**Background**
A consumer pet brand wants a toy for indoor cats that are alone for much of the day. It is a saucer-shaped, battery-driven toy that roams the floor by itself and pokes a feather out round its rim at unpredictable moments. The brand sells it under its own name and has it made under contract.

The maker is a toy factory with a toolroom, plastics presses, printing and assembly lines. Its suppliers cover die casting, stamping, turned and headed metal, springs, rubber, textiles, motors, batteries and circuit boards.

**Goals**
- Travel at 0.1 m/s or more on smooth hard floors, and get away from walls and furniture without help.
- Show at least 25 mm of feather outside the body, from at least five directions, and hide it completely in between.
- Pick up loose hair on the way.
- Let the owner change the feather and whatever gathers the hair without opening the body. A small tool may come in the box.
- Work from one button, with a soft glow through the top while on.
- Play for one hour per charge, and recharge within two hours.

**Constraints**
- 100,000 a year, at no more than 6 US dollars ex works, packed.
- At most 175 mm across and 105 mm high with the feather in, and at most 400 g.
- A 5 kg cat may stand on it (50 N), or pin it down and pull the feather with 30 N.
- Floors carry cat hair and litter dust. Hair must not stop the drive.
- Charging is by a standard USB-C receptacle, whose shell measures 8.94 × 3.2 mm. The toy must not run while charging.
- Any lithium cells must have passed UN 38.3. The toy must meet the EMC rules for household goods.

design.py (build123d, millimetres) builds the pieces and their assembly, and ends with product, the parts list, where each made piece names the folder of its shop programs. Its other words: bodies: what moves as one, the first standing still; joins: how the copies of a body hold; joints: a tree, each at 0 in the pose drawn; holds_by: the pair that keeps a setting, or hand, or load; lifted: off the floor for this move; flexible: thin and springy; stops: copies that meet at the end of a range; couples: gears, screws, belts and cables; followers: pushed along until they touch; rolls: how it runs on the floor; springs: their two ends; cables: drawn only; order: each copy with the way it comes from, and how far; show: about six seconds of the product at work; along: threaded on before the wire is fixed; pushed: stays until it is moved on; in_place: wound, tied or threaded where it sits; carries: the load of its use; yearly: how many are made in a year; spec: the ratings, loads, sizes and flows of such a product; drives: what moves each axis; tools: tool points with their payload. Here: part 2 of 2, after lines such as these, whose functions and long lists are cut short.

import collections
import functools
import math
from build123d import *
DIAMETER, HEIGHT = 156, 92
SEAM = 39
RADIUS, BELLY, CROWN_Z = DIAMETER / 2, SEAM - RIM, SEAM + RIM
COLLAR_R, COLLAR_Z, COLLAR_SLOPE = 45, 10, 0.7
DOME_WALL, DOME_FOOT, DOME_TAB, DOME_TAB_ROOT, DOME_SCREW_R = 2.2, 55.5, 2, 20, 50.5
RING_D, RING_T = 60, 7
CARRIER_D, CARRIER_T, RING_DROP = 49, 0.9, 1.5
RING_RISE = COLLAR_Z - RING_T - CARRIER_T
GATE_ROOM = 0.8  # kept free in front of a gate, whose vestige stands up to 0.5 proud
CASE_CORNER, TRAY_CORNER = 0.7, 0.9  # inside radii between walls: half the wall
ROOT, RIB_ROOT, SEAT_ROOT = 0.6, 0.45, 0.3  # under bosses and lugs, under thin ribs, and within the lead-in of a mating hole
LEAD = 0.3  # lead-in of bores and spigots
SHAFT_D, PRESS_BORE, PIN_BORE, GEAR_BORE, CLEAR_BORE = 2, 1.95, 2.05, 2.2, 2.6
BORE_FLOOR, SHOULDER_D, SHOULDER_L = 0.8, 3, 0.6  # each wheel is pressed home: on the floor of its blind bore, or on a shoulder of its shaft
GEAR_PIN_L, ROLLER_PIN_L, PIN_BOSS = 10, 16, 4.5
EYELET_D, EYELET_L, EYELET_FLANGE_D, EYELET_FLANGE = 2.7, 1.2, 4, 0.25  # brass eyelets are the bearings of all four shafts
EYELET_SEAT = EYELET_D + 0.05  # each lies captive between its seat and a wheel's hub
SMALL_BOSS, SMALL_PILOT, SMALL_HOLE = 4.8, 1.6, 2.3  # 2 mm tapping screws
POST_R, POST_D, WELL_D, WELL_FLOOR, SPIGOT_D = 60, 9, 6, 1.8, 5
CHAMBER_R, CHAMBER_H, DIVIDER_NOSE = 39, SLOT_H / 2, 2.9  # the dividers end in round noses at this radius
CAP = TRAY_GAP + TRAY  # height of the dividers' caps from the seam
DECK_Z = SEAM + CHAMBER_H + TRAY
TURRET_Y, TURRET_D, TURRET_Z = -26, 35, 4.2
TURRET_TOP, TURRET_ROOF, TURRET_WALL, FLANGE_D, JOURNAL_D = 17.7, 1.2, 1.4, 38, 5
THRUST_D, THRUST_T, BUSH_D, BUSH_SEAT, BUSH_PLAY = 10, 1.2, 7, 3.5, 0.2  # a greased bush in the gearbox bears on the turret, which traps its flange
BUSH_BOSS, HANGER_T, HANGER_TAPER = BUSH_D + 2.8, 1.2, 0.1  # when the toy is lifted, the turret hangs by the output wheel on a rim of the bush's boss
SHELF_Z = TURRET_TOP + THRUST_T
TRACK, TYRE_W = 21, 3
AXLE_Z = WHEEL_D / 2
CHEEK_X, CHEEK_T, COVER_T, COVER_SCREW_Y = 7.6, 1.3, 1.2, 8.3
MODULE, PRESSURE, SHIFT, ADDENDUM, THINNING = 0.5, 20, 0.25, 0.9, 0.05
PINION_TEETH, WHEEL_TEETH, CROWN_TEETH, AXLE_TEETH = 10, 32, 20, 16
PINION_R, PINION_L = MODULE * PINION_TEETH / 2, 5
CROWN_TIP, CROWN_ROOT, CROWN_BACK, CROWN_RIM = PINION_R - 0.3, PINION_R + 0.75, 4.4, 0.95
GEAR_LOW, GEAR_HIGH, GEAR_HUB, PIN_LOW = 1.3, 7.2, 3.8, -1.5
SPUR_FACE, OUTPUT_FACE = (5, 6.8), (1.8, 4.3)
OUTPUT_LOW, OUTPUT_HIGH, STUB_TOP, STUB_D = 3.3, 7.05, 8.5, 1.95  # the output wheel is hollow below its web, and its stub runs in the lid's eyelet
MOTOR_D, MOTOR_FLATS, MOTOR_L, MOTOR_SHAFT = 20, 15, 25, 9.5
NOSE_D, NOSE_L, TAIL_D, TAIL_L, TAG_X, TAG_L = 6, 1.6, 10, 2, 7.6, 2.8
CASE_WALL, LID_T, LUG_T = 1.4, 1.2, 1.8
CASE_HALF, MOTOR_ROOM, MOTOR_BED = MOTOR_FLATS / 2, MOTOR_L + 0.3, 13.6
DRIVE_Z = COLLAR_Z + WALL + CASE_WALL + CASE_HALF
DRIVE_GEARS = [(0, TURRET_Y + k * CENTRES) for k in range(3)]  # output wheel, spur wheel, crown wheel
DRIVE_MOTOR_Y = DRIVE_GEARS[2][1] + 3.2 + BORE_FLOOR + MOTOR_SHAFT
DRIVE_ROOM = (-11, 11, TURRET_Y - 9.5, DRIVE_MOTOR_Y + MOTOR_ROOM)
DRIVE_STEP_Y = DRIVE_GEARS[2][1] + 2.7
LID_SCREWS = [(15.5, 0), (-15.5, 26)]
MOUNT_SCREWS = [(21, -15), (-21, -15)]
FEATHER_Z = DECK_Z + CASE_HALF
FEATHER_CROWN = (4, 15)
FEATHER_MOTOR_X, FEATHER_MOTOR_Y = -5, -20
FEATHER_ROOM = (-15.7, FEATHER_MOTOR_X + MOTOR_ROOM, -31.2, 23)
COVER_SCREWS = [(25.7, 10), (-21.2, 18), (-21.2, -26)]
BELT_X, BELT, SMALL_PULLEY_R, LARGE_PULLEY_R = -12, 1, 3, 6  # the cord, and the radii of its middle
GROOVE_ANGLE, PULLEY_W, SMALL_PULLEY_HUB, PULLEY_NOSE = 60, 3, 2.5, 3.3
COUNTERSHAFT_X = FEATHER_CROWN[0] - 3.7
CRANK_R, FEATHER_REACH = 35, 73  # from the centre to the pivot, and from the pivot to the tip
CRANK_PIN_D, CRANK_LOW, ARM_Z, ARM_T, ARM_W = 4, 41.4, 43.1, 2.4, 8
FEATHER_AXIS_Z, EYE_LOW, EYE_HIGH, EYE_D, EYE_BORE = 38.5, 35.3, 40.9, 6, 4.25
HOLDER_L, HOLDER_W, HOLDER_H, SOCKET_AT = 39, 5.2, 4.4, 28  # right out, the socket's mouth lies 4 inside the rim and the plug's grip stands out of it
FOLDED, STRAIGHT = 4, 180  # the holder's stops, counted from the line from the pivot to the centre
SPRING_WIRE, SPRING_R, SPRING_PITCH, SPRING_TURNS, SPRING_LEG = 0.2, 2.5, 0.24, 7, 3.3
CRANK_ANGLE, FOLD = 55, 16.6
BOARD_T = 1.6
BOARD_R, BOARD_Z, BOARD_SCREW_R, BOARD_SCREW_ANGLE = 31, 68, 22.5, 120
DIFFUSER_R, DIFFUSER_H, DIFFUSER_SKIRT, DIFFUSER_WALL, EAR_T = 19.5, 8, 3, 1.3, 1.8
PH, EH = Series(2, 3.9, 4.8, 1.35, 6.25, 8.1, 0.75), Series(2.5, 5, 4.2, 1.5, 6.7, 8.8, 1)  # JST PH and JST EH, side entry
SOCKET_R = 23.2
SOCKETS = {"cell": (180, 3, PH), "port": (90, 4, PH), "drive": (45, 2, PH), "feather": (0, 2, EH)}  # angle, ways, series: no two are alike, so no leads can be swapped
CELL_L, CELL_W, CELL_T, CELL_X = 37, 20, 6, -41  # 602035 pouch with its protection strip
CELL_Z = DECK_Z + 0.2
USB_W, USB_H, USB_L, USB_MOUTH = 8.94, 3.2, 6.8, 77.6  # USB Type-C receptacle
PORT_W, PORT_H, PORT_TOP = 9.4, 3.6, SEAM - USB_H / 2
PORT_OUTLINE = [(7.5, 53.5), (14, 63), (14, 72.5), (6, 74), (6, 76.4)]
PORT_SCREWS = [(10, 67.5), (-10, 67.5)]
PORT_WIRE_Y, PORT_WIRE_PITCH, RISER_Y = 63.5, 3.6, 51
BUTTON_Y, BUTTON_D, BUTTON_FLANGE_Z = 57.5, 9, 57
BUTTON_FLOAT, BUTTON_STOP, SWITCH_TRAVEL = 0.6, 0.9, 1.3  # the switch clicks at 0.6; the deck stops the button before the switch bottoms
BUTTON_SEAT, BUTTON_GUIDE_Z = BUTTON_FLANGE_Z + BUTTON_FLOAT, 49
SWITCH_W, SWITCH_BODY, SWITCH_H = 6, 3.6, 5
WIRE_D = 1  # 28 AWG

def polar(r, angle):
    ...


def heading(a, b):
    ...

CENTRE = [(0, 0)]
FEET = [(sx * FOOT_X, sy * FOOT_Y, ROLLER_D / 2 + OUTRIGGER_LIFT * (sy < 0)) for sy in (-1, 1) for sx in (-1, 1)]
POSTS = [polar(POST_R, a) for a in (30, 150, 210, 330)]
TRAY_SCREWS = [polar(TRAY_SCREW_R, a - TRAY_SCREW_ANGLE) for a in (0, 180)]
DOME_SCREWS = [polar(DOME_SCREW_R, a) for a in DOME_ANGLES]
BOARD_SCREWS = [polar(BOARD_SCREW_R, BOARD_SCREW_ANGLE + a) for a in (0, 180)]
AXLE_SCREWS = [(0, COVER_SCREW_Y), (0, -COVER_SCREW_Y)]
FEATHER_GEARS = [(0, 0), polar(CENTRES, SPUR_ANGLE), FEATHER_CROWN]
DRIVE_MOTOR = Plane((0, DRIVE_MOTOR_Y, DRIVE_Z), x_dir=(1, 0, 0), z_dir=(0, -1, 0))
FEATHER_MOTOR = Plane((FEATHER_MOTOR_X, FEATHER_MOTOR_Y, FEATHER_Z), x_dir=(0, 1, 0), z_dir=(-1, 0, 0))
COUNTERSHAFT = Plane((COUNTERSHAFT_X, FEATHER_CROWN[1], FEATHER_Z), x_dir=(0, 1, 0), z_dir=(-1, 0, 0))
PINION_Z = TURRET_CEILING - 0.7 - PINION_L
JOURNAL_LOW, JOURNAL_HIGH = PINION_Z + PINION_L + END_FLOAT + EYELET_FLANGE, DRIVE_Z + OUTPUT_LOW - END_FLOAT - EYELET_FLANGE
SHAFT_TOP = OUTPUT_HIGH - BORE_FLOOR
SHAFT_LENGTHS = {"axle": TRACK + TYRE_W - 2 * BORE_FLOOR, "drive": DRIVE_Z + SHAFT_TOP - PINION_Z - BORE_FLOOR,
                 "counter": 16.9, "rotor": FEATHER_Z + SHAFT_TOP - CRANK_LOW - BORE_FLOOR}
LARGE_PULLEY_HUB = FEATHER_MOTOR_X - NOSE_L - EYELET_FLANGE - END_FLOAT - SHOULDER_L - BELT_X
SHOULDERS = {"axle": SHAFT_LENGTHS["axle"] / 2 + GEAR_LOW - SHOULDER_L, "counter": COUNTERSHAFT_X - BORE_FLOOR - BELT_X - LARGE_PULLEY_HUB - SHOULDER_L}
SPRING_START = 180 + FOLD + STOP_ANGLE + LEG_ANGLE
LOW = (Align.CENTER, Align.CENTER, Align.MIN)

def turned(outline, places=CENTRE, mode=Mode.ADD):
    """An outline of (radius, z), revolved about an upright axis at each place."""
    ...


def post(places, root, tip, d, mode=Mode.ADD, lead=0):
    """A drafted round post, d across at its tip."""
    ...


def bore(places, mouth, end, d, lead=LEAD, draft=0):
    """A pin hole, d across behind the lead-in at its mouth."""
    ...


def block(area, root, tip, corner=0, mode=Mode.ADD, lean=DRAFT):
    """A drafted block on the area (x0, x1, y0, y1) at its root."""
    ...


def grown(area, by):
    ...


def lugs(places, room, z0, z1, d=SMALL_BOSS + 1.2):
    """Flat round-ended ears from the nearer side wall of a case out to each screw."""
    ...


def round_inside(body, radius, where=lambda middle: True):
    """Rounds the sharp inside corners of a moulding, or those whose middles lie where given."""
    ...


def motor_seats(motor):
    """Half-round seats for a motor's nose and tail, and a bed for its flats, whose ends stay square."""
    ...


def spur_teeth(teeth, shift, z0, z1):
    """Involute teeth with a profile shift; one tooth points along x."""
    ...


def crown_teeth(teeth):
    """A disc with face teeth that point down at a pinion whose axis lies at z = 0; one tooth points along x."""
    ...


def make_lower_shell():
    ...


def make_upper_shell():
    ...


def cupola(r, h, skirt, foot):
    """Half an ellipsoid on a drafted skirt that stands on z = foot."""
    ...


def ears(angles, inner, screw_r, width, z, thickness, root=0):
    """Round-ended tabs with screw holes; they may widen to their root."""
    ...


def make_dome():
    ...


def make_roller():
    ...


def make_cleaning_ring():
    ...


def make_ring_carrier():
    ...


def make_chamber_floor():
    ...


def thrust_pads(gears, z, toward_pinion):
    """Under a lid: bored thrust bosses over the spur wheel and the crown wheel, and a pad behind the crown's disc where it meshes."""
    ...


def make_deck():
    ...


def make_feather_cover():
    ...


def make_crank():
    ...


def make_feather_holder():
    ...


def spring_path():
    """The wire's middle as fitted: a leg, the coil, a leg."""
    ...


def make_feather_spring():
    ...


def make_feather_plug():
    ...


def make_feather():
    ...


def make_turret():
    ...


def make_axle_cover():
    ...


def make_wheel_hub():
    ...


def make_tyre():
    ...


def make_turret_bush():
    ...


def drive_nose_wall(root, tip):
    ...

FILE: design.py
def make_gearbox_base():
    x0, x1, y0, y1 = DRIVE_ROOM
    shelf, floor, gear_seat = SHELF_Z, DRIVE_Z - CASE_HALF, DRIVE_Z + GEAR_LOW - 0.1
    with BuildPart() as base:
        block(grown(DRIVE_ROOM, CASE_WALL), DRIVE_Z, floor - CASE_WALL, 2.4)
        block((x0 - 3, x1 + 3, y0 - 3, DRIVE_STEP_Y - CASE_WALL), floor - CASE_WALL - 1, shelf, mode=Mode.SUBTRACT)  # room for the turret
        fillet(base.edges().group_by(Axis.Z)[0], CASE_CORNER + CASE_WALL)
        with BuildPart(mode=Mode.SUBTRACT):
            block(DRIVE_ROOM, DRIVE_Z, floor, 1)
            block((x0 - 3, x1 + 3, y0 - 3, DRIVE_STEP_Y + 0.1), floor - 1, shelf + CASE_WALL, mode=Mode.SUBTRACT)
        drive_nose_wall(floor - 0.5, DRIVE_Z)
        round_inside(base, CASE_CORNER)
        lugs(LID_SCREWS + MOUNT_SCREWS, DRIVE_ROOM, DRIVE_Z - LUG_T, DRIVE_Z)
        post(DRIVE_GEARS[:1], shelf + 0.5, shelf + BUSH_SEAT, BUSH_BOSS)
        post(DRIVE_GEARS[1:], shelf + 0.5, gear_seat, PIN_BOSS)
        round_inside(base, ROOT)
        post(LID_SCREWS, DRIVE_Z - LUG_T, DRIVE_Z - 5, SMALL_BOSS - 0.6)
        motor_seats(DRIVE_MOTOR)
        bore(DRIVE_GEARS[:1], shelf, JOURNAL_HIGH, BUSH_D)
        inner, outer, root = BUSH_BOSS / 2 - HANGER_T, BUSH_BOSS / 2, shelf + BUSH_SEAT  # the rim that the turret hangs on, level with the bush's top
        turned([(inner, root), (outer, root), (outer - HANGER_TAPER, JOURNAL_HIGH), (inner + HANGER_TAPER, JOURNAL_HIGH)], DRIVE_GEARS[:1])
        bore(DRIVE_GEARS[1:], gear_seat, DRIVE_Z + PIN_LOW, PIN_BORE)
        bore(LID_SCREWS, DRIVE_Z, DRIVE_Z - 5, SMALL_PILOT)
        bore(MOUNT_SCREWS, DRIVE_Z, DRIVE_Z - LUG_T, SMALL_HOLE, 0)
    return base.part


def make_gearbox_lid():
    ceiling = DRIVE_Z + CASE_HALF
    with BuildPart() as lid:
        block(grown(DRIVE_ROOM, CASE_WALL), DRIVE_Z, ceiling + LID_T, 2.4)
        fillet(lid.edges().group_by(Axis.Z)[-1], CASE_CORNER + LID_T)
        block(DRIVE_ROOM, DRIVE_Z, ceiling, 1, Mode.SUBTRACT)
        drive_nose_wall(ceiling + 0.5, DRIVE_Z)
        round_inside(lid, CASE_CORNER)
        lugs(LID_SCREWS, DRIVE_ROOM, DRIVE_Z, DRIVE_Z + LUG_T)
        round_inside(lid, ROOT)
        motor_seats(DRIVE_MOTOR)
        bore(LID_SCREWS, DRIVE_Z, DRIVE_Z + LUG_T, SMALL_HOLE, 0)
        thrust_pads(DRIVE_GEARS, DRIVE_Z, 90)  # the chamber floor caps both pins
        bore(DRIVE_GEARS[:1], ceiling, ceiling + LID_T, EYELET_SEAT)
    return lid.part


# ---- Gears, pulleys and shafts

def make_pinion():
    with BuildPart() as pinion:
        spur_teeth(PINION_TEETH, SHIFT, 0, PINION_L)
        bore(CENTRE, 0, PINION_L - BORE_FLOOR, PRESS_BORE, 0.2)
    return pinion.part


def make_crown_wheel():
    with BuildPart() as wheel:
        crown_teeth(CROWN_TEETH)
        spur_teeth(PINION_TEETH, SHIFT, CROWN_BACK, GEAR_HIGH)
        post(CENTRE, CROWN_ROOT, GEAR_LOW, GEAR_HUB + 0.4)
        bore(CENTRE, GEAR_LOW, GEAR_HIGH, GEAR_BORE, 0.2)
    return wheel.part


def make_spur_wheel():
    with BuildPart() as wheel:
        spur_teeth(WHEEL_TEETH, -SHIFT, *SPUR_FACE)
        spur_teeth(PINION_TEETH, SHIFT, GEAR_LOW, SPUR_FACE[0])
        bore(CENTRE, GEAR_LOW, SPUR_FACE[1], GEAR_BORE, 0.2)
    return wheel.part


def make_output_wheel():
    with BuildPart() as wheel:
        spur_teeth(WHEEL_TEETH, -SHIFT, *OUTPUT_FACE)
        post(CENTRE, OUTPUT_FACE[0], OUTPUT_LOW, BUSH_D + 4, Mode.SUBTRACT)
        post(CENTRE, OUTPUT_FACE[1], OUTPUT_HIGH, GEAR_HUB)
        post(CENTRE, OUTPUT_HIGH, STUB_TOP, STUB_D, lead=0.2)
        bore(CENTRE, OUTPUT_LOW, SHAFT_TOP, PRESS_BORE)
    return wheel.part


def make_axle_crown():
    end = CHEEK_X - CHEEK_T / 2 - GATE_ROOM
    with BuildPart() as wheel:
        crown_teeth(AXLE_TEETH)
        post(CENTRE, CROWN_BACK, end, 4.4)
        post(CENTRE, CROWN_ROOT, GEAR_LOW, 4.2)
        bore(CENTRE, GEAR_LOW, end, PRESS_BORE)
    return wheel.part


def pulley(r, hub, end):
    """A V groove about z = 0 that holds the cord's middle at radius r; the hub begins at -hub, and its bore runs to end."""
    slope, half = math.tan(math.radians(GROOVE_ANGLE / 2)), PULLEY_W / 2
    apex, floor, flange = r - BELT / 2 / math.sin(math.radians(GROOVE_ANGLE / 2)), r - 0.65 * BELT, r + 0.7 * BELT
    side = [(2.1, half), (flange, half), (flange, slope * (flange - apex)), (floor, slope * (floor - apex))]
    with BuildPart() as wheel:
        turned([(0, -hub), (2.05, -hub), *[(x, -z) for x, z in side], *side[::-1], (2.05, PULLEY_NOSE), (0, PULLEY_NOSE)])
        bore(CENTRE, -hub, end, PRESS_BORE)
    return wheel.part


def make_small_pulley():
    return pulley(SMALL_PULLEY_R, SMALL_PULLEY_HUB, PULLEY_NOSE - BORE_FLOOR)


def make_large_pulley():
    return pulley(LARGE_PULLEY_R, LARGE_PULLEY_HUB, PULLEY_NOSE)


def make_belt():
    span = FEATHER_CROWN[1] - FEATHER_MOTOR_Y
    slant = math.degrees(math.asin((LARGE_PULLEY_R - SMALL_PULLEY_R) / span))
    (ax, ay), (bx, by) = polar(SMALL_PULLEY_R, 90 + slant), polar(LARGE_PULLEY_R, 90 + slant)
    with BuildPart() as belt:
        with BuildLine() as loop:
            start = Line((ax, -ay), (span + bx, -by))
            ThreePointArc((span + bx, -by), (span + LARGE_PULLEY_R, 0), (span + bx, by))
            Line((span + bx, by), (ax, ay))
            ThreePointArc((ax, ay), (-SMALL_PULLEY_R, 0), (ax, -ay))
        with BuildSketch(Plane(start @ 0, z_dir=start % 0)):
            Circle(BELT / 2)
        sweep(path=loop.wire())
    return belt.part


def shaft_outline(length, end=LEAD, shoulder=None):
    """Chamfered at both ends; a shoulder, if it has one, begins at that height."""
    r, wide = SHAFT_D / 2, SHOULDER_D / 2
    ring = [(r, shoulder - 0.2), (r + 0.2, shoulder), (wide, shoulder), (wide, shoulder + SHOULDER_L), (r + 0.2, shoulder + SHOULDER_L), (r, shoulder + SHOULDER_L + 0.2)] if shoulder else []
    return [(0, 0), (r - end, 0), (r, end), *ring, (r, length - end), (r - end, length), (0, length)]


def shaft(length, end=LEAD, shoulder=None):
    with BuildPart() as pin:
        turned(shaft_outline(length, end, shoulder))
    return pin.part


def make_axle():
    return shaft(SHAFT_LENGTHS["axle"], shoulder=SHOULDERS["axle"])


def make_drive_shaft():
    return shaft(SHAFT_LENGTHS["drive"])


def make_countershaft():
    return shaft(SHAFT_LENGTHS["counter"], shoulder=SHOULDERS["counter"])


def make_rotor_shaft():
    return shaft(SHAFT_LENGTHS["rotor"])


# ---- Electrics

def socket_place(name):
    return Pos(0, 0, BOARD_Z + BOARD_T) * Rot(0, 0, SOCKETS[name][0]) * Pos(SOCKET_R, 0)


def pin_row(ways, pitch=PH.pitch):
    return [(k - (ways - 1) / 2) * pitch for k in range(ways)]


def make_main_board():
    with BuildPart() as board:
        with BuildSketch():
            Circle(BOARD_R)
            with Locations(*BOARD_SCREWS):
                Circle(1.1, mode=Mode.SUBTRACT)
            for angle, ways, series in SOCKETS.values():
                with Locations(*[Rot(0, 0, angle) * Pos(SOCKET_R, y) for y in pin_row(ways, series.pitch)]):
                    Circle(series.hole / 2, mode=Mode.SUBTRACT)
        extrude(amount=BOARD_T)
    return board.part


def make_port_board():
    with BuildPart() as board:
        with BuildSketch():
            Polygon(*PORT_OUTLINE, *[(-x, y) for x, y in PORT_OUTLINE[::-1]], align=None)
            with Locations(*PORT_SCREWS):
                Circle(1.1, mode=Mode.SUBTRACT)
        extrude(amount=BOARD_T)
    return board.part


def make_diffuser():
    with BuildPart() as diffuser:
        add(cupola(DIFFUSER_R, DIFFUSER_H, DIFFUSER_SKIRT, 0))
        ears((0, 180), DIFFUSER_R - 1, BOARD_SCREW_R, 6, 0, EAR_T)
        add(cupola(DIFFUSER_R - DIFFUSER_WALL, DIFFUSER_H - DIFFUSER_WALL, DIFFUSER_SKIRT, 0), mode=Mode.SUBTRACT)
    return diffuser.part


def make_button():
    tip, under = PORT_TOP + SWITCH_H, CROWN_Z - 1.8
    with BuildPart() as button:
        post(CENTRE, BUTTON_FLANGE_Z, CROWN_Z, BUTTON_D)
        fillet(button.edges().sort_by(Axis.Z)[-1], 1)
        post(CENTRE, BUTTON_FLANGE_Z - 1.2, BUTTON_FLANGE_Z, BUTTON_D + 2.5)
        post(CENTRE, BUTTON_FLANGE_Z - 1.2, under, BUTTON_D - 2.6, Mode.SUBTRACT)
        for half, end in ((2.5, BUTTON_GUIDE_Z + BUTTON_STOP), (1.5, tip)):  # a ribbed stem, whose shoulder stops on the deck
            block((-half, half, -0.72, 0.72), under, end)
            block((-0.72, 0.72, -half, half), under, end)
    return button.part


# ---- Bought parts

def make_motor():
    with BuildPart() as motor:
        with BuildSketch():
            Circle(MOTOR_D / 2)
            Rectangle(MOTOR_D, MOTOR_FLATS, mode=Mode.INTERSECT)
        extrude(amount=-MOTOR_L)
        turned([(0, NOSE_L), (NOSE_D / 2, NOSE_L), (NOSE_D / 2, -1), (TAIL_D / 2, -1), (TAIL_D / 2, -MOTOR_L - TAIL_L), (0, -MOTOR_L - TAIL_L)])
        with Locations(*[(x, 0, -MOTOR_L - TAG_L) for x in (-TAG_X, TAG_X)]):  # solder tags
            Box(0.4, 2, TAG_L, align=LOW)
        turned([(0, NOSE_L), (1.03, NOSE_L), (1.03, -1.8), (6.7, -1.8), (6.7, -20.2), (1.03, -20.2), (1.03, -MOTOR_L - 1.2), (0, -MOTOR_L - 1.2)], mode=Mode.SUBTRACT)
    return motor.part


def make_armature():
    with BuildPart() as armature:
        turned([(0, MOTOR_SHAFT), (0.8, MOTOR_SHAFT), (1, MOTOR_SHAFT - 0.2), (1, -2), (2, -2), (2, -4), (6.3, -4), (6.3, -15), (2, -15), (2, -20), (1, -20), (1, -MOTOR_L - 1), (0, -MOTOR_L - 1)])
    return armature.part


def make_cell():
    with BuildPart() as cell:
        Box(CELL_L, CELL_W, CELL_T, align=LOW)
        fillet(cell.edges().filter_by(Axis.X), 1.2)
    return cell.part


def make_socket(name):
    """JST side-entry header; its mouth looks along x."""
    _, ways, series = SOCKETS[name]
    width, height = series.pitch * (ways - 1) + series.rims, series.height
    with BuildPart() as socket:
        with Locations((-series.back, 0)):
            Box(series.back + series.mouth, width, height, align=(Align.MIN, Align.CENTER, Align.MIN))
        with Locations((series.mouth, 0, height / 2)):
            Box(5, width - 1.1, height - 1.2, align=(Align.MAX, Align.CENTER, Align.CENTER), mode=Mode.SUBTRACT)
        with Locations((series.mouth, 0, height / 2)):  # keyway
            Box(3.25, 1.2, height, align=(Align.MAX, Align.CENTER, Align.MIN), mode=Mode.SUBTRACT)
        with Locations(*[(0, y, -3.4) for y in pin_row(ways, series.pitch)]):
            Cylinder(0.32, 3.4, align=LOW)
    return socket.part


def make_plug(name):
    """JST crimp housing, as it sits in its header."""
    _, ways, series = SOCKETS[name]
    width, height = series.pitch * (ways - 1) + series.rims, series.height
    with BuildPart() as plug:
        with Locations((series.mouth, 0, height / 2)):
            Box(5, width - 1.08, height - 1.18, align=(Align.MAX, Align.CENTER, Align.CENTER))
            Box(series.plug_end - series.mouth, width - 0.1, height - 0.4, align=(Align.MIN, Align.CENTER, Align.CENTER))
            Box(2.95, 1, height / 2 - 0.2, align=(Align.MAX, Align.CENTER, Align.MIN))  # key
    return plug.part


def make_usb_socket():
    with BuildPart() as socket:
        with BuildSketch(Plane.XZ):
            SlotOverall(USB_W, USB_H)
        extrude(amount=USB_L)
        with BuildSketch(Plane.XZ):
            SlotOverall(8.34, 2.56)
            Rectangle(6.69, 0.7, mode=Mode.SUBTRACT)
        extrude(amount=USB_L - 0.6, mode=Mode.SUBTRACT)
    return socket.part


def make_switch():
    with BuildPart() as switch:
        Box(SWITCH_W, SWITCH_W, SWITCH_BODY, align=LOW)
        bore(CENTRE, SWITCH_BODY, 2 - SWITCH_TRAVEL, 3.6, 0)
    return switch.part


def make_switch_plunger():
    with BuildPart() as plunger:
        with Locations((0, 0, 2)):
            Cylinder(1.75, SWITCH_H - 2, align=LOW)
    return plunger.part


def make_screw(d, length):
    """Pan-head tapping screw with a cross recess."""
    head, high = round(1.9 * d, 1) / 2, 0.83 * d
    with BuildPart() as screw:
        turned([(0, -length), (0.1 * d, -length), (d / 2, 0.8 * d - length), (d / 2, 0), (head, 0), (head, 0.48 * d), (0.64 * d, high), (0, high)])
        with BuildSketch(Plane.XY.offset(high)):
            Rectangle(d, 0.22 * d)
            Rectangle(0.22 * d, d)
        extrude(amount=-0.45 * d, mode=Mode.SUBTRACT)
    return screw.part


def make_eyelet():
    with BuildPart() as eyelet:
        r, flange = SHAFT_D / 2 + 0.05, EYELET_FLANGE_D / 2
        turned([(r + 0.15, -EYELET_FLANGE), (flange, -EYELET_FLANGE), (flange, 0), (EYELET_D / 2, 0), (EYELET_D / 2, EYELET_L), (r, EYELET_L), (r, 0.15 - EYELET_FLANGE)])
    return eyelet.part


def make_washer():
    with BuildPart() as washer:
        with BuildSketch():
            Circle(3)
            Circle(1.35, mode=Mode.SUBTRACT)
        extrude(amount=0.5)
    return washer.part


# ---- Places

def gear_places(centres, z, toward_pinion):
    """Output wheel, spur wheel and crown wheel, each turned into mesh with the one that drives it."""
    turns = [toward_pinion]
    for driver, driven in ((centres[2], centres[1]), (centres[1], centres[0])):
        line = heading(driver, driven)
        turns.append(line + 180 + (180 - (turns[-1] - line) * PINION_TEETH) / WHEEL_TEETH)
    return [Pos(*centre, z) * Rot(0, 0, turn) for centre, turn in zip(centres, turns[::-1])]


def along_x(x, y, z, way=1):
    return Plane((x, y, z), x_dir=(0, 0, 1), z_dir=(way, 0, 0)).location


def from_above(places, z):
    return [Pos(x, y, z) for x, y in places]


def from_below(places, z):
    return [Pos(x, y, z) * Rot(180, 0, 0) for x, y in places]


TURRET = Pos(0, TURRET_Y)
CRANK = Rot(0, 0, CRANK_ANGLE)
PIVOT = polar(CRANK_R, CRANK_ANGLE)
FEATHER_ANGLE = CRANK_ANGLE + 180 + FOLD
HOLDER = Pos(*PIVOT, FEATHER_AXIS_Z) * Rot(0, 0, FEATHER_ANGLE)
PLUG = HOLDER * Pos(HOLDER_L, 0)
SPRING = Pos(*PIVOT, EYE_HIGH + SPRING_WIRE) * Rot(0, 0, CRANK_ANGLE + SPRING_START)
BELT_PLANE = FEATHER_MOTOR.location * Pos(0, 0, FEATHER_MOTOR_X - BELT_X)

if __name__ == "__main__":
    pinion, crown_wheel, spur_wheel, output_wheel = make_pinion(), make_crown_wheel(), make_spur_wheel(), make_output_wheel()
    roller, hub, tyre, motor, armature = make_roller(), make_wheel_hub(), make_tyre(), make_motor(), make_armature()
    short_pin, long_pin = shaft(GEAR_PIN_L, 0.2), shaft(ROLLER_PIN_L, 0.2)
    short_screw, long_screw, shell_screw = make_screw(2, 6), make_screw(2, 8), make_screw(2.6, 10)
    drive_gears, feather_gears = gear_places(DRIVE_GEARS, DRIVE_Z, 90), gear_places(FEATHER_GEARS, FEATHER_Z, 180)
    wheels = [along_x(side * TRACK / 2, TURRET_Y, AXLE_Z, side) for side in (-1, 1)]
    eyelet = make_eyelet()
    motors = [DRIVE_MOTOR.location, FEATHER_MOTOR.location]
    assembly = Compound(children=[
        Location() * make_lower_shell(),  # Lower shell-1
        Location() * make_upper_shell(),  # Upper shell-1
        Location() * make_dome(),  # Dome-1
        Location() * make_chamber_floor(),  # Chamber floor-1
        Location() * make_deck(),  # Deck-1
        *[along_x(*foot) * roller for foot in FEET],  # Roller
        *[along_x(x - ROLLER_PIN_L / 2, y, z) * long_pin for x, y, z in FEET],  # Roller pin
        TURRET * make_cleaning_ring(),  # Cleaning ring-1
        TURRET * Pos(0, 0, RING_T) * make_ring_carrier(),  # Ring carrier-1
        TURRET * make_turret(),  # Turret-1
        TURRET * make_axle_cover(),  # Axle cover-1
        *[TURRET * place * short_screw for place in from_below(AXLE_SCREWS, TURRET_Z + COVER_T - 0.5)],  # Turret screw
        TURRET * Pos(0, 0, TURRET_TOP) * make_turret_bush(),  # Turret bush-1
        along_x(-SHAFT_LENGTHS["axle"] / 2, TURRET_Y, AXLE_Z) * make_axle(),  # Axle-1
        along_x(0, TURRET_Y, AXLE_Z) * make_axle_crown(),  # Axle crown-1
        *[place * hub for place in wheels],  # Wheel hub
        *[place * tyre for place in wheels],  # Tyre
        TURRET * Pos(0, 0, PINION_Z + BORE_FLOOR) * make_drive_shaft(),  # Drive shaft-1
        Location() * make_gearbox_base(),  # Gearbox base-1
        Location() * make_gearbox_lid(),  # Gearbox lid-1
        *[place * short_screw for place in from_above(LID_SCREWS, DRIVE_Z + LUG_T)],  # Lid screw
        *[place * short_screw for place in from_above(MOUNT_SCREWS, DRIVE_Z)],  # Mount screw
        *[place * motor for place in motors],  # Motor
        *[place * armature for place in motors],  # Armature

        DRIVE_MOTOR.location * Pos(0, 0, MOTOR_SHAFT + BORE_FLOOR - PINION_L) * pinion,  # Pinion-1
        TURRET * Pos(0, 0, PINION_Z + PINION_L) * Rot(180, 0, 90) * pinion,  # Pinion-2
        COUNTERSHAFT.location * Pos(0, 0, PINION_L) * Rot(180, 0, 0) * pinion,  # Pinion-3
        *[places[0] * output_wheel for places in (drive_gears, feather_gears)],  # Output wheel
        *[places[1] * spur_wheel for places in (drive_gears, feather_gears)],  # Spur wheel
        *[places[2] * crown_wheel for places in (drive_gears, feather_gears)],  # Crown wheel
        *[place * short_pin for place in from_above(DRIVE_GEARS[1:], DRIVE_Z + PIN_LOW) + from_above(FEATHER_GEARS[1:], FEATHER_Z + PIN_LOW)],  # Gear pin
        *[along_x(side * (CHEEK_X + CHEEK_T / 2 + 0.05), TURRET_Y, AXLE_Z, -side) * eyelet for side in (-1, 1)],  # Eyelet
        *[TURRET * place * eyelet for place in from_above(CENTRE, JOURNAL_LOW) + from_below(CENTRE, JOURNAL_HIGH)],  # Eyelet
        *[Pos(0, y, z) * eyelet for y, z in ((TURRET_Y, DRIVE_Z + CASE_HALF), (0, SEAM + CHAMBER_H), (0, FEATHER_Z + CASE_HALF))],  # Eyelet
        *[along_x(x, FEATHER_CROWN[1], FEATHER_Z, way) * eyelet for x, way in ((FEATHER_MOTOR_X - NOSE_L, 1), (FEATHER_ROOM[0] + 0.05, -1))],  # Eyelet
        COUNTERSHAFT.location * Pos(0, 0, BORE_FLOOR) * make_countershaft(),  # Countershaft-1
        BELT_PLANE * make_small_pulley(),  # Small pulley-1
        COUNTERSHAFT.location * Pos(0, 0, COUNTERSHAFT_X - BELT_X) * make_large_pulley(),  # Large pulley-1
        BELT_PLANE * make_belt(),  # Belt-1
        Location() * make_feather_cover(),  # Feather gearbox cover-1
        *[place * short_screw for place in from_above(COVER_SCREWS, FEATHER_Z + LUG_T)],  # Cover screw
        Pos(0, 0, CRANK_LOW + BORE_FLOOR) * make_rotor_shaft(),  # Rotor shaft-1
        CRANK * make_crank(),  # Crank-1
        HOLDER * make_feather_holder(),  # Feather holder-1
        SPRING * make_feather_spring(),  # Feather spring-1
        Pos(*PIVOT, EYE_LOW - 0.7) * make_washer(),  # Pivot washer-1
        Pos(*PIVOT, EYE_LOW - 0.7) * Rot(180, 0, 0) * short_screw,  # Pivot screw-1
        PLUG * make_feather_plug(),  # Feather plug-1
        PLUG * Rot(0, 90, 0) * make_feather(),  # Feather-1
        Pos(CELL_X, 0, CELL_Z) * make_cell(),  # Cell-1
        Pos(0, 0, BOARD_Z) * make_main_board(),  # Main board-1
        Pos(0, 0, BOARD_Z + BOARD_T) * Rot(0, 0, BOARD_SCREW_ANGLE) * make_diffuser(),  # Diffuser-1
        *[place * long_screw for place in from_above(BOARD_SCREWS, BOARD_Z + BOARD_T + EAR_T)],  # Board screw
        socket_place("drive") * make_socket("drive"),  # Motor socket-1
        socket_place("drive") * make_plug("drive"),  # Motor plug-1
        socket_place("feather") * make_socket("feather"),  # Feather motor socket-1
        socket_place("feather") * make_plug("feather"),  # Feather motor plug-1
        socket_place("cell") * make_socket("cell"),  # Cell socket-1
        socket_place("cell") * make_plug("cell"),  # Cell plug-1
        socket_place("port") * make_socket("port"),  # Port socket-1
        socket_place("port") * make_plug("port"),  # Port plug-1
        Pos(0, 0, PORT_TOP - BOARD_T) * make_port_board(),  # Port board-1
        Pos(0, USB_MOUTH, SEAM) * make_usb_socket(),  # USB socket-1
        Pos(0, BUTTON_Y, PORT_TOP) * make_switch(),  # Switch-1
        Pos(0, BUTTON_Y, PORT_TOP) * make_switch_plunger(),  # Switch plunger-1
        *[place * short_screw for place in from_above(PORT_SCREWS, PORT_TOP)],  # Port screw
        Pos(0, BUTTON_Y) * make_button(),  # Button-1
        *[place * short_screw for place in from_below(DOME_SCREWS, DOME_FOOT)],  # Dome screw
        *[place * shell_screw for place in from_above(TRAY_SCREWS, SEAM + CAP)],  # Tray screw
        *[place * shell_screw for place in from_below(POSTS, SEAM - CAP - WELL_FLOOR)],  # Shell screw
    ])


# ---- Leads
UP, DOWN, RIGHT, LEFT, BACK, FRONT = [0, 0, 1], [0, 0, -1], [1, 0, 0], [-1, 0, 0], [0, 1, 0], [0, -1, 0]
BEND = 4.5


def lead(colour, way, socket, pin):
    """A wire along its way, then up beside the main board and into one contact of a plug."""
    angle, ways, series = SOCKETS[socket]
    out, y, z = series.plug_end, pin_row(ways, series.pitch)[pin], series.height / 2
    at = lambda x, z: list((socket_place(socket) * Pos(x, y, z)).position)
    end = [(at(out + BEND, z - BEND - 4), UP), (at(out + BEND, z - BEND), UP), (at(out, z), [*polar(-1, angle), 0])]
    return {"d": WIRE_D, "finish": colour + " plastic", "through": [["frame", list(point), direction] for point, direction in way + end]}


def drive_lead(colour, side):
    tag_y, low = DRIVE_MOTOR_Y + MOTOR_L + TAG_L, DECK_Z + 2.5
    way = [((side * TAG_X, tag_y, DRIVE_Z), BACK), ((side * 1.2, RISER_Y - BEND, DRIVE_Z), BACK), ((side * 1.2, RISER_Y, DRIVE_Z + BEND), UP),
           ((side * 1.2, RISER_Y, low - BEND), UP), ((3 + side, RISER_Y - 4, low), [0.6, -0.8, 0]), ((20 + side, 30.5 + side, low), [0.8, -0.6, 0])]
    return lead(colour, way, "drive", (1 - side) // 2)


def feather_lead(colour, side):
    tag_x, y = FEATHER_MOTOR_X + MOTOR_L + TAG_L, FEATHER_MOTOR_Y + side * TAG_X
    way = [((tag_x, y, FEATHER_Z), RIGHT), ((tag_x + 7 + side, y + 6, FEATHER_Z + 1), [0.4, 0.9, 0]), ((34.5 + side * 0.6, -5 + side * 1.5, FEATHER_Z + 1.5), [0.2, 1, 0.1])]
    return lead(colour, way, "feather", (1 + side) // 2)


def port_lead(colour, pin):
    x, high = -pin_row(4, PORT_WIRE_PITCH)[pin], DECK_Z + 4.5
    past = math.copysign(2.2 + abs(x) / 2, x)
    way = [((x, PORT_WIRE_Y, PORT_TOP), UP), ((x, PORT_WIRE_Y, high - 5), UP), ((past, BUTTON_Y, high), FRONT), ((-pin_row(4)[pin], SOCKET_R + PH.plug_end + 2 * BEND, high), FRONT)]
    return lead(colour, way, "port", pin)


def cell_lead(colour, pin):
    x, y, z = CELL_X + CELL_L / 2, -pin_row(3)[pin], CELL_Z + 3.5
    way = [((x, y, z), RIGHT), ((x + 4, y, z + 4), UP), ((x, y, z + 8), LEFT), ((-SOCKET_R - PH.plug_end, y, z + 8), LEFT)]
    return lead(colour, way, "cell", pin)


# ---- Show
STROKE = CRANK_ANGLE + 120  # from rest until the crank points at the front left slot
SLIDE = [(130, 39.5), (110, 51), (90, 59.5), (75, 68), (60, 85), (40, 120), (10, 177), (0, STRAIGHT)]  # the crank from the passage's axis, and the holder on the divider


def poke(rest):
    """From the rotor angle rest: reverse until the feather is right out, then draw it in again."""
    way = [(STROKE, FOLD), *SLIDE]
    move = lambda a, b: {"move": {"feather rotor": rest - STROKE + b[0], "feather pivot": b[1] - FOLD}, "seconds": round(abs(b[0] - a[0]) / 300, 2), "steady": True}
    return [*map(move, way, way[1:]), {"light": True, "seconds": 0.3}, *map(move, way[::-1], way[-2::-1])]


def copies(name, count):
    return [f"{name}-{k + 1}" for k in range(count)]


def made(folder, material, finish, **more):
    return {"folder": folder, "material": material, "finish": finish, **more}


def hinge(name, on, at, axis, **more):
    return {"name": name, "type": "hinge", "on": on, "moves": name, "at": list(at), "axis": axis, **more}


def put(names, way=None, travel=40):
    return {"put": [names] if isinstance(names, str) else names, **({"from": way, "travel": travel} if way else {})}


def plug_in(plug, socket):
    return put(plug, [*polar(1, SOCKETS[socket][0]), 0], 60)


WHITE, GEAR_WHITE, POM, WIRE_STEEL = "#f4f4f6 plastic", "#ece8dc plastic", "acetal (POM)", "cold-heading steel C10C"
MOTOR = "DC motor 130 size, 3.7 V, 6500 rpm, 0.04 A free, 0.5 A stalled, with knurled shaft and 100 nF across its tags"
SWITCH = "tact switch 6 x 6 x 5 with silicone actuator, 3 N, 0.6 to the click and 1.3 in all, 12 V 50 mA"
CONNECTORS = ["Motor", "Feather motor", "Cell", "Port"]
ROLLERS = ["front left roller", "front right roller", "rear left roller", "rear right roller"]
SPRING_TIPS = [list((SPRING * Pos(spring_path()[end] @ -end)).position) for end in (0, -1)]
SPUR_RATIO, CROWN_RATIO = -WHEEL_TEETH / PINION_TEETH, -CROWN_TEETH / PINION_TEETH

product = {
    "name": "UFO cat toy",
    "yearly": 100000,
    "pieces": {
        "Lower shell": made("lower_shell", "ABS", WHITE),
        "Upper shell": made("upper_shell", "ABS", WHITE),
        "Dome": made("dome", "PC", "#14161d plastic"),
        "Chamber floor": made("chamber_floor", "ABS", "#a5a3a6 plastic"),
        "Deck": made("deck", "ABS", "#a5a3a6 plastic"),
        "Roller": made("roller", POM, WHITE),
        "Cleaning ring": made("cleaning_ring", "felt", "#b4b4b4 felt"),
        "Ring carrier": made("ring_carrier", "ABS", "#707074 plastic", flexible=True),
        "Turret": made("turret", "ABS", WHITE),
        "Axle cover": made("axle_cover", "ABS", WHITE),
        "Turret bush": made("turret_bush", POM, GEAR_WHITE),
        "Axle": made("axle", WIRE_STEEL, "nickel"),
        "Axle crown": made("axle_crown", POM, GEAR_WHITE),
        "Wheel hub": made("wheel_hub", POM, "black plastic"),
        "Tyre": made("tyre", "rubber NR", "black rubber"),
        "Drive shaft": made("drive_shaft", WIRE_STEEL, "nickel"),
        "Gearbox base": made("gearbox_base", "ABS", WHITE),
        "Gearbox lid": made("gearbox_lid", "ABS", WHITE),
        "Pinion": made("pinion", "PA6", GEAR_WHITE),
        "Output wheel": made("output_wheel", POM, GEAR_WHITE),
        "Spur wheel": made("spur_wheel", "PA6", GEAR_WHITE),
        "Crown wheel": made("crown_wheel", POM, GEAR_WHITE),
        "Countershaft": made("countershaft", WIRE_STEEL, "nickel"),
        "Small pulley": made("small_pulley", POM, GEAR_WHITE),
        "Large pulley": made("large_pulley", POM, GEAR_WHITE),
        "Feather gearbox cover": made("feather_cover", "ABS", WHITE),
        "Rotor shaft": made("rotor_shaft", WIRE_STEEL, "nickel"),
        "Crank": made("crank", POM, GEAR_WHITE),
        "Feather holder": made("feather_holder", "PA6", GEAR_WHITE),
        "Feather spring": made("feather_spring", "stainless spring steel 301", "steel", flexible=True),
        "Feather plug": made("feather_plug", "PA6", WHITE),
        "Main board": made("main_board", "FR4", "green"),
        "Port board": made("port_board", "FR4", "green"),
        "Diffuser": made("diffuser", "PC", "#f0f0ea plastic"),
        "Button": made("button", "ABS", WHITE),
        "Feather": {"bought": "dyed goose feather, trimmed to 33 x 10", "material": "PA6", "finish": "#e8609c plastic", "grams": 0.1, "flexible": True},
        # Stretched by 8 % to 98.5 along its middle, it pulls 0.32 N a side and wedges in the grooves: at a friction of 0.5 it slips
        # with 43 mN m at the rotor, and with 26 once it has lost 40 % of its tension. The feather asks 2
        "Belt": {"bought": "round drive belt, cord 1, inside diameter 28, NBR 70", "material": "rubber NBR", "finish": "black rubber", "grams": 0.1},
        "Motor": {"bought": MOTOR, "material": "steel", "finish": "zinc steel", "grams": 12},
        "Armature": {"bought": MOTOR, "material": "steel", "finish": "steel", "grams": 5},
        "Cell": {"bought": "lithium polymer cell 602035, 3.7 V 400 mAh, with protection circuit and 10k NTC thermistor", "finish": "aluminium", "grams": 9},
        "Motor socket": {"bought": "JST S2B-PH-K socket, 2 A", "material": "PA6", "finish": "white plastic", "grams": 0.15},
        "Feather motor socket": {"bought": "JST S2B-EH socket, 3 A", "material": "PA6", "finish": "white plastic", "grams": 0.2},
        "Cell socket": {"bought": "JST S3B-PH-K socket, 2 A", "material": "PA6", "finish": "white plastic", "grams": 0.2},
        "Port socket": {"bought": "JST S4B-PH-K socket, 2 A", "material": "PA6", "finish": "white plastic", "grams": 0.25},
        "Motor plug": {"bought": "JST PHR-2 plug, 2 A", "material": "PA6", "finish": "white plastic", "grams": 0.1},
        "Feather motor plug": {"bought": "JST EHR-2 plug, 3 A", "material": "PA6", "finish": "white plastic", "grams": 0.1},
        "Cell plug": {"bought": "JST PHR-3 plug, 2 A", "material": "PA6", "finish": "white plastic", "grams": 0.15},
        "Port plug": {"bought": "JST PHR-4 plug, 2 A", "material": "PA6", "finish": "white plastic", "grams": 0.2},
        "USB socket": {"bought": "USB-C receptacle GCT USB4125, 6 pins, 5 V 3 A", "material": "stainless steel 304", "finish": "nickel", "grams": 0.6},
        "Switch": {"bought": SWITCH, "finish": "black plastic", "grams": 0.25},
        "Switch plunger": {"bought": SWITCH, "finish": "black plastic", "grams": 0.05},
        "Eyelet": {"bought": "brass eyelet 2.1 x 2.7 x 1.2, flange 4, greased", "material": "brass", "finish": "brass", "grams": 0.04},
        "Gear pin": {"bought": "ISO2338 2x10"},
        "Roller pin": {"bought": "ISO2338 2x16"},
        **{name + " screw": {"bought": "TAPPING 2x6"} for name in ("Turret", "Lid", "Mount", "Cover", "Pivot", "Port", "Dome")},
        "Board screw": {"bought": "TAPPING 2x8"},
        **{name + " screw": {"bought": "TAPPING 2.6x10"} for name in ("Tray", "Shell")},
        "Pivot washer": {"bought": "ISO7089 M2.5"},
    },
    "bodies": {
        "frame": ["Lower shell-1"],
        "ring": ["Ring carrier-1", "Cleaning ring-1"],
        "turret": ["Turret-1", "Axle cover-1", *copies("Turret screw", 2), *copies("Eyelet", 4)],
        "axle": ["Axle-1", "Axle crown-1", *copies("Wheel hub", 2), *copies("Tyre", 2)],
        "drive shaft": ["Drive shaft-1", "Pinion-2", "Output wheel-1"],
        "drive spur": ["Spur wheel-1"],
        "drive crown": ["Crown wheel-1"],
        "drive motor": ["Armature-1", "Pinion-1"],
        "feather rotor": ["Rotor shaft-1", "Output wheel-2", "Crank-1", "Feather spring-1", "Pivot washer-1", "Pivot screw-1"],
        "feather pivot": ["Feather holder-1", "Feather plug-1", "Feather-1"],
        "feather spur": ["Spur wheel-2"],
        "feather crown": ["Crown wheel-2"],
        "countershaft": ["Countershaft-1", "Pinion-3", "Large pulley-1"],
        "feather motor": ["Armature-2", "Small pulley-1"],
        **{name: [roller] for name, roller in zip(ROLLERS, copies("Roller", 4))},
        "button": ["Button-1"],
        "switch": ["Switch plunger-1"],
    },
    "joins": [
        # Wheels and pulleys sit on knurls; the tyres are stretched over a ridge
        *[[a, b, "press"] for a, b in (
            ("Axle crown-1", "Axle-1"), ("Wheel hub-1", "Axle-1"), ("Wheel hub-2", "Axle-1"), ("Tyre-1", "Wheel hub-1"), ("Tyre-2", "Wheel hub-2"),
            ("Pinion-1", "Armature-1"), ("Pinion-2", "Drive shaft-1"), ("Output wheel-1", "Drive shaft-1"),
            ("Small pulley-1", "Armature-2"), ("Large pulley-1", "Countershaft-1"), ("Pinion-3", "Countershaft-1"),
            ("Output wheel-2", "Rotor shaft-1"), ("Crank-1", "Rotor shaft-1"))],
        ["Turret bush-1", "Gearbox base-1", "press"],
        ["Feather plug-1", "Feather holder-1", "snap"],
        # The plugs hold by their contacts and a small friction catch
        *[[f"{name} plug-1", f"{name} socket-1", "press"] for name in CONNECTORS],
        *[[f"{name} socket-1", "Main board-1", "solder"] for name in CONNECTORS],
        ["USB socket-1", "Port board-1", "solder"], ["Switch-1", "Port board-1", "solder"],
        ["Feather-1", "Feather plug-1", "glue"],
        # The cell and the cleaning ring are stuck on with double-sided tape, and peel off to be changed
        ["Cell-1", "Deck-1", "glue"], ["Cleaning ring-1", "Ring carrier-1", "glue"],
    ],
    "joints": [
        hinge("turret", "frame", (0, TURRET_Y, TURRET_TOP), UP),
        hinge("axle", "turret", (0, TURRET_Y, AXLE_Z), RIGHT),
        hinge("drive shaft", "frame", (0, TURRET_Y, DRIVE_Z), UP),
        hinge("drive spur", "frame", (*DRIVE_GEARS[1], DRIVE_Z + SPUR_FACE[0]), UP),
        hinge("drive crown", "frame", (*DRIVE_GEARS[2], DRIVE_Z + CROWN_BACK), UP),
        hinge("drive motor", "frame", DRIVE_MOTOR.origin, BACK),
        hinge("feather rotor", "frame", (0, 0, DECK_Z), UP),
        hinge("feather pivot", "feather rotor", (*PIVOT, FEATHER_AXIS_Z), UP, range=[FOLDED - FOLD, STRAIGHT - FOLD]),
        hinge("feather spur", "frame", (*FEATHER_GEARS[1], FEATHER_Z + SPUR_FACE[0]), UP),
        hinge("feather crown", "frame", (*FEATHER_GEARS[2], FEATHER_Z + CROWN_BACK), UP),
        hinge("countershaft", "frame", (BELT_X, FEATHER_CROWN[1], FEATHER_Z), LEFT),
        hinge("feather motor", "frame", FEATHER_MOTOR.origin, LEFT),
        *[hinge(name, "frame", foot, RIGHT) for name, foot in zip(ROLLERS, FEET)],
        {"name": "button", "type": "slide", "on": "frame", "moves": "button", "at": [0, BUTTON_Y, BUTTON_SEAT], "axis": DOWN, "range": [-BUTTON_FLOAT, BUTTON_STOP], "holds_by": "hand"},
        {"name": "switch", "type": "slide", "on": "frame", "moves": "switch", "at": [0, BUTTON_Y, PORT_TOP + SWITCH_BODY], "axis": DOWN, "range": [0, SWITCH_TRAVEL]},
        # The floor holds the ring up; when the toy is lifted, the carrier hangs on its barbs
        {"name": "ring", "type": "slide", "on": "frame", "moves": "ring", "at": [0, TURRET_Y, COLLAR_Z], "axis": UP, "range": [-RING_DROP, RING_RISE], "holds_by": "load", "lifted": True},
    ],
    "stops": [
        {"joint": "button", "at": -BUTTON_FLOAT, "between": ["Button-1", "Upper shell-1"]},
        {"joint": "button", "at": BUTTON_STOP, "between": ["Button-1", "Deck-1"]},
        *[{"joint": "ring", "at": at, "between": ["Ring carrier-1", "Lower shell-1"]} for at in (-RING_DROP, RING_RISE)],
        *[{"joint": "feather pivot", "at": at - FOLD, "between": ["Feather holder-1", "Crank-1"]} for at in (FOLDED, STRAIGHT)],
    ],
    "springs": [{"copy": "Feather spring-1", "from": ["feather rotor", SPRING_TIPS[1]], "to": ["feather pivot", SPRING_TIPS[0]]}],
    "couples": [
        {"follows": "drive spur", "drive": "drive shaft", "ratio": SPUR_RATIO, "between": ["Spur wheel-1", "Output wheel-1"]},
        {"follows": "drive crown", "drive": "drive spur", "ratio": SPUR_RATIO, "between": ["Crown wheel-1", "Spur wheel-1"]},
        {"follows": "drive motor", "drive": "drive crown", "ratio": CROWN_RATIO, "between": ["Pinion-1", "Crown wheel-1"]},
        {"follows": "feather spur", "drive": "feather rotor", "ratio": SPUR_RATIO, "between": ["Spur wheel-2", "Output wheel-2"]},
        {"follows": "feather crown", "drive": "feather spur", "ratio": SPUR_RATIO, "between": ["Crown wheel-2", "Spur wheel-2"]},
        {"follows": "countershaft", "drive": "feather crown", "ratio": CROWN_RATIO, "between": ["Pinion-3", "Crown wheel-2"]},
        {"follows": "feather motor", "drive": "countershaft", "between": ["Small pulley-1", "Large pulley-1"], "belt": "Belt-1"},
    ],
    "followers": [
        {"joint": "axle", "between": ["Axle crown-1", "Pinion-2"], "pushed": True},
        {"joint": "feather pivot", "between": ["Feather-1", "Chamber floor-1"], "toward": 1},
        {"joint": "switch", "between": ["Switch plunger-1", "Button-1"], "toward": -1},
    ],
    "rolls": {"along": FRONT, "wheels": [["axle", "Tyre-1", "Tyre-2"], [ROLLERS[2], "Roller-3"], [ROLLERS[3], "Roller-4"]], "driven_by": "axle"},
    # A motor gives 0.6 mN m rated and 2.2 mN m stalled, and the gears pass on about 60 %. The speeds are those in play, at 0.2 mN m.
    # Travel: 20.5 to 1 to the drive shaft, and 180 rpm or 0.15 m/s at the axle. Feather: 41 to 1; the belt slips at the peak.
    "drives": [
        {"joint": "drive shaft", "by": ["Motor-1", "Armature-1"], "rated": 0.007, "peak": 0.027, "speed": 1700},
        {"joint": "feather rotor", "by": ["Motor-2", "Armature-2"], "rated": 0.014, "peak": 0.026, "speed": 860},
    ],
    "tools": [{"on": "Feather-1", "at": list((HOLDER * Pos(FEATHER_REACH, 0)).position), "payload_kg": 0}],
    # VBUS, 5 V 0.3 A: from the USB socket by a 0.5 A resettable fuse and the port lead to the charger U2 (TP4056), which watches the cell's thermistor.
    # VBAT, 3.7 V, 0.3 A mean and 0.65 A peak (U1 starts one motor at a time): from the protected cell by the cell lead and a 1.1 A resettable fuse to the controller U1 (ATtiny1616), the lamps and the motor switches.
    # Drive motor: switch Q1 (5 A), by the drive lead and its PH plug. Feather motor: bridge Q2 to Q5 (4 A), by the feather lead and its wider EH plug. A shunt of 0.33 ohm in each gives U1 its current.
    # The feather needs no index: 9 degrees past right out, the straight holder meets the slot's side, and the current rises from 0.1 A to over 0.25 A.
    # U1 stops at 0.2 A, there or when a cat holds on. It runs forward by time, since any angle then hides the feather; to change the feather it backs off those 9 degrees.
    # Button: by the port lead to an input of U1, which then turns both motors off, as it does while VBUS is there.
    # Vibration switch and light sensor: on the main board, on inputs of U1.
    "cables": [
        drive_lead("red", -1), drive_lead("black", 1), feather_lead("red", -1), feather_lead("black", 1),
        *[cell_lead(colour, pin) for pin, colour in enumerate(("red", "black", "yellow"))],
        *[port_lead(colour, pin) for pin, colour in enumerate(("red", "black", "white", "blue"))],
    ],
    "order": [
        {"group": "axle", "steps": [
            put("Axle-1"), put("Axle crown-1", RIGHT), put("Eyelet-1", LEFT), put("Eyelet-2", RIGHT),
            put("Wheel hub-1", LEFT), put("Wheel hub-2", RIGHT), put("Tyre-1", LEFT), put("Tyre-2", RIGHT)]},
        {"group": "drive shaft", "steps": [put("Drive shaft-1"), put("Pinion-2", DOWN), put("Eyelet-3", UP)]},
        {"group": "turret", "steps": [put("Turret-1"), put("Eyelet-4", UP), put("@drive shaft", DOWN)]},
        {"group": "drive motor", "steps": [put(["Motor-1", "Armature-1"]), put("Pinion-1", FRONT)]},
        # The output wheel is pressed on while the turret is still open below, with an anvil under the pinion
        {"group": "drive unit", "steps": [
            put("Gearbox base-1"), put("Turret bush-1", DOWN), put("@turret", DOWN), put("Output wheel-1", UP),
            put("@axle", DOWN), put("Axle cover-1", DOWN), put(copies("Turret screw", 2), DOWN), put(["Gear pin-1", "Gear pin-2"], UP), put("@drive motor", UP),
            put("Crown wheel-1", UP), put("Spur wheel-1", UP), put("Eyelet-5", UP), put("Gearbox lid-1", UP), put(copies("Lid screw", 2), UP)]},
        *[{"group": name, "steps": [put(f"Roller-{k + 1}"), put(f"Roller pin-{k + 1}", RIGHT)]} for k, name in enumerate(ROLLERS)],
        {"group": "port", "steps": [put("Port board-1"), put("USB socket-1", UP), put(["Switch-1", "Switch plunger-1"], UP)]},
        {"group": "feather", "steps": [put("Feather plug-1"), put("Feather-1", [*polar(1, FEATHER_ANGLE), 0])]},
        {"group": "rotor", "steps": [
            put("Crank-1"), put("Rotor shaft-1", UP), put("Eyelet-6", UP), put("Feather spring-1", DOWN), put("Feather holder-1", DOWN),
            put("Pivot washer-1", DOWN), put("Pivot screw-1", DOWN), put("@feather", [*polar(1, FEATHER_ANGLE), 0])]},
        {"group": "feather motor", "steps": [put(["Motor-2", "Armature-2"]), put("Small pulley-1", LEFT)]},
        {"group": "countershaft", "steps": [put("Countershaft-1"), put("Large pulley-1", LEFT), put("Eyelet-8", RIGHT), put("Eyelet-9", LEFT), put("Pinion-3", RIGHT)]},
        {"group": "main board", "steps": [put("Main board-1"), put([f"{name} socket-1" for name in CONNECTORS], UP)]},
        # The endless belt is stretched over both pulleys before they are laid in
        {"group": "belt drive", "steps": [put("@feather motor"), put("@countershaft", UP), {"put": ["Belt-1"], "in_place": "wound"}]},
        {"group": "deck", "steps": [
            put("Deck-1"), put(["Gear pin-3", "Gear pin-4"], UP), put("@rotor", DOWN), put("Output wheel-2", UP), put("@belt drive", UP),
            put("Crown wheel-2", UP), put("Spur wheel-2", UP), put("Eyelet-7", UP), put("Feather gearbox cover-1", UP), put(copies("Cover screw", 3), UP),
            put("Cell-1", UP), put("@main board", UP), put("Diffuser-1", UP), put(copies("Board screw", 2), UP), plug_in("Feather motor plug-1", "feather")]},
        {"group": "top", "steps": [put("Upper shell-1"), put("Dome-1", DOWN, 60), put(copies("Dome screw", 3), DOWN)]},
        put("Lower shell-1"),
        *[put("@" + name, UP, 50) for name in ROLLERS],
        put("@drive unit", UP, 50), put(copies("Mount screw", 2), UP), put("@port", UP), put(copies("Port screw", 2), UP),
        put("Chamber floor-1", UP, 50), put("@deck", UP, 50), put(copies("Tray screw", 2), UP),
        plug_in("Motor plug-1", "drive"), plug_in("Port plug-1", "port"), plug_in("Cell plug-1", "cell"),
        put("Button-1", UP), put("@top", UP, 50), put(copies("Shell screw", 4), DOWN, 60),  # no lead is fixed to the top, so it lifts off freely
        put("Ring carrier-1", DOWN), put("Cleaning ring-1", DOWN),
    ],
    "show": [
        {"move": {"button": BUTTON_STOP}, "seconds": 0.2}, {"move": {"button": 0}, "seconds": 0.1},
        *poke(0),
        {"move": {"drive shaft": -864}, "seconds": 1.2},
        {"move": {"turret": -360, "drive shaft": -1224}, "seconds": 0.9},
        {"move": {"feather rotor": 60}, "seconds": 0.4},
        *poke(60),
    ],
    "carries": [{"on": ["Dome-1"], "newtons": 50}],  # a 5 kg cat steps on it
    "spec": {"size": [DIAMETER, DIAMETER, HEIGHT], "grams": 350, "volts": 3.7, "watts": 1.1, "run_hours": 1,
             "loads": [{"on": "Feather plug-1", "newtons": 30, "way": [*polar(1, FEATHER_ANGLE), 0]}]},  # a cat pins the toy and tugs at the feather
}
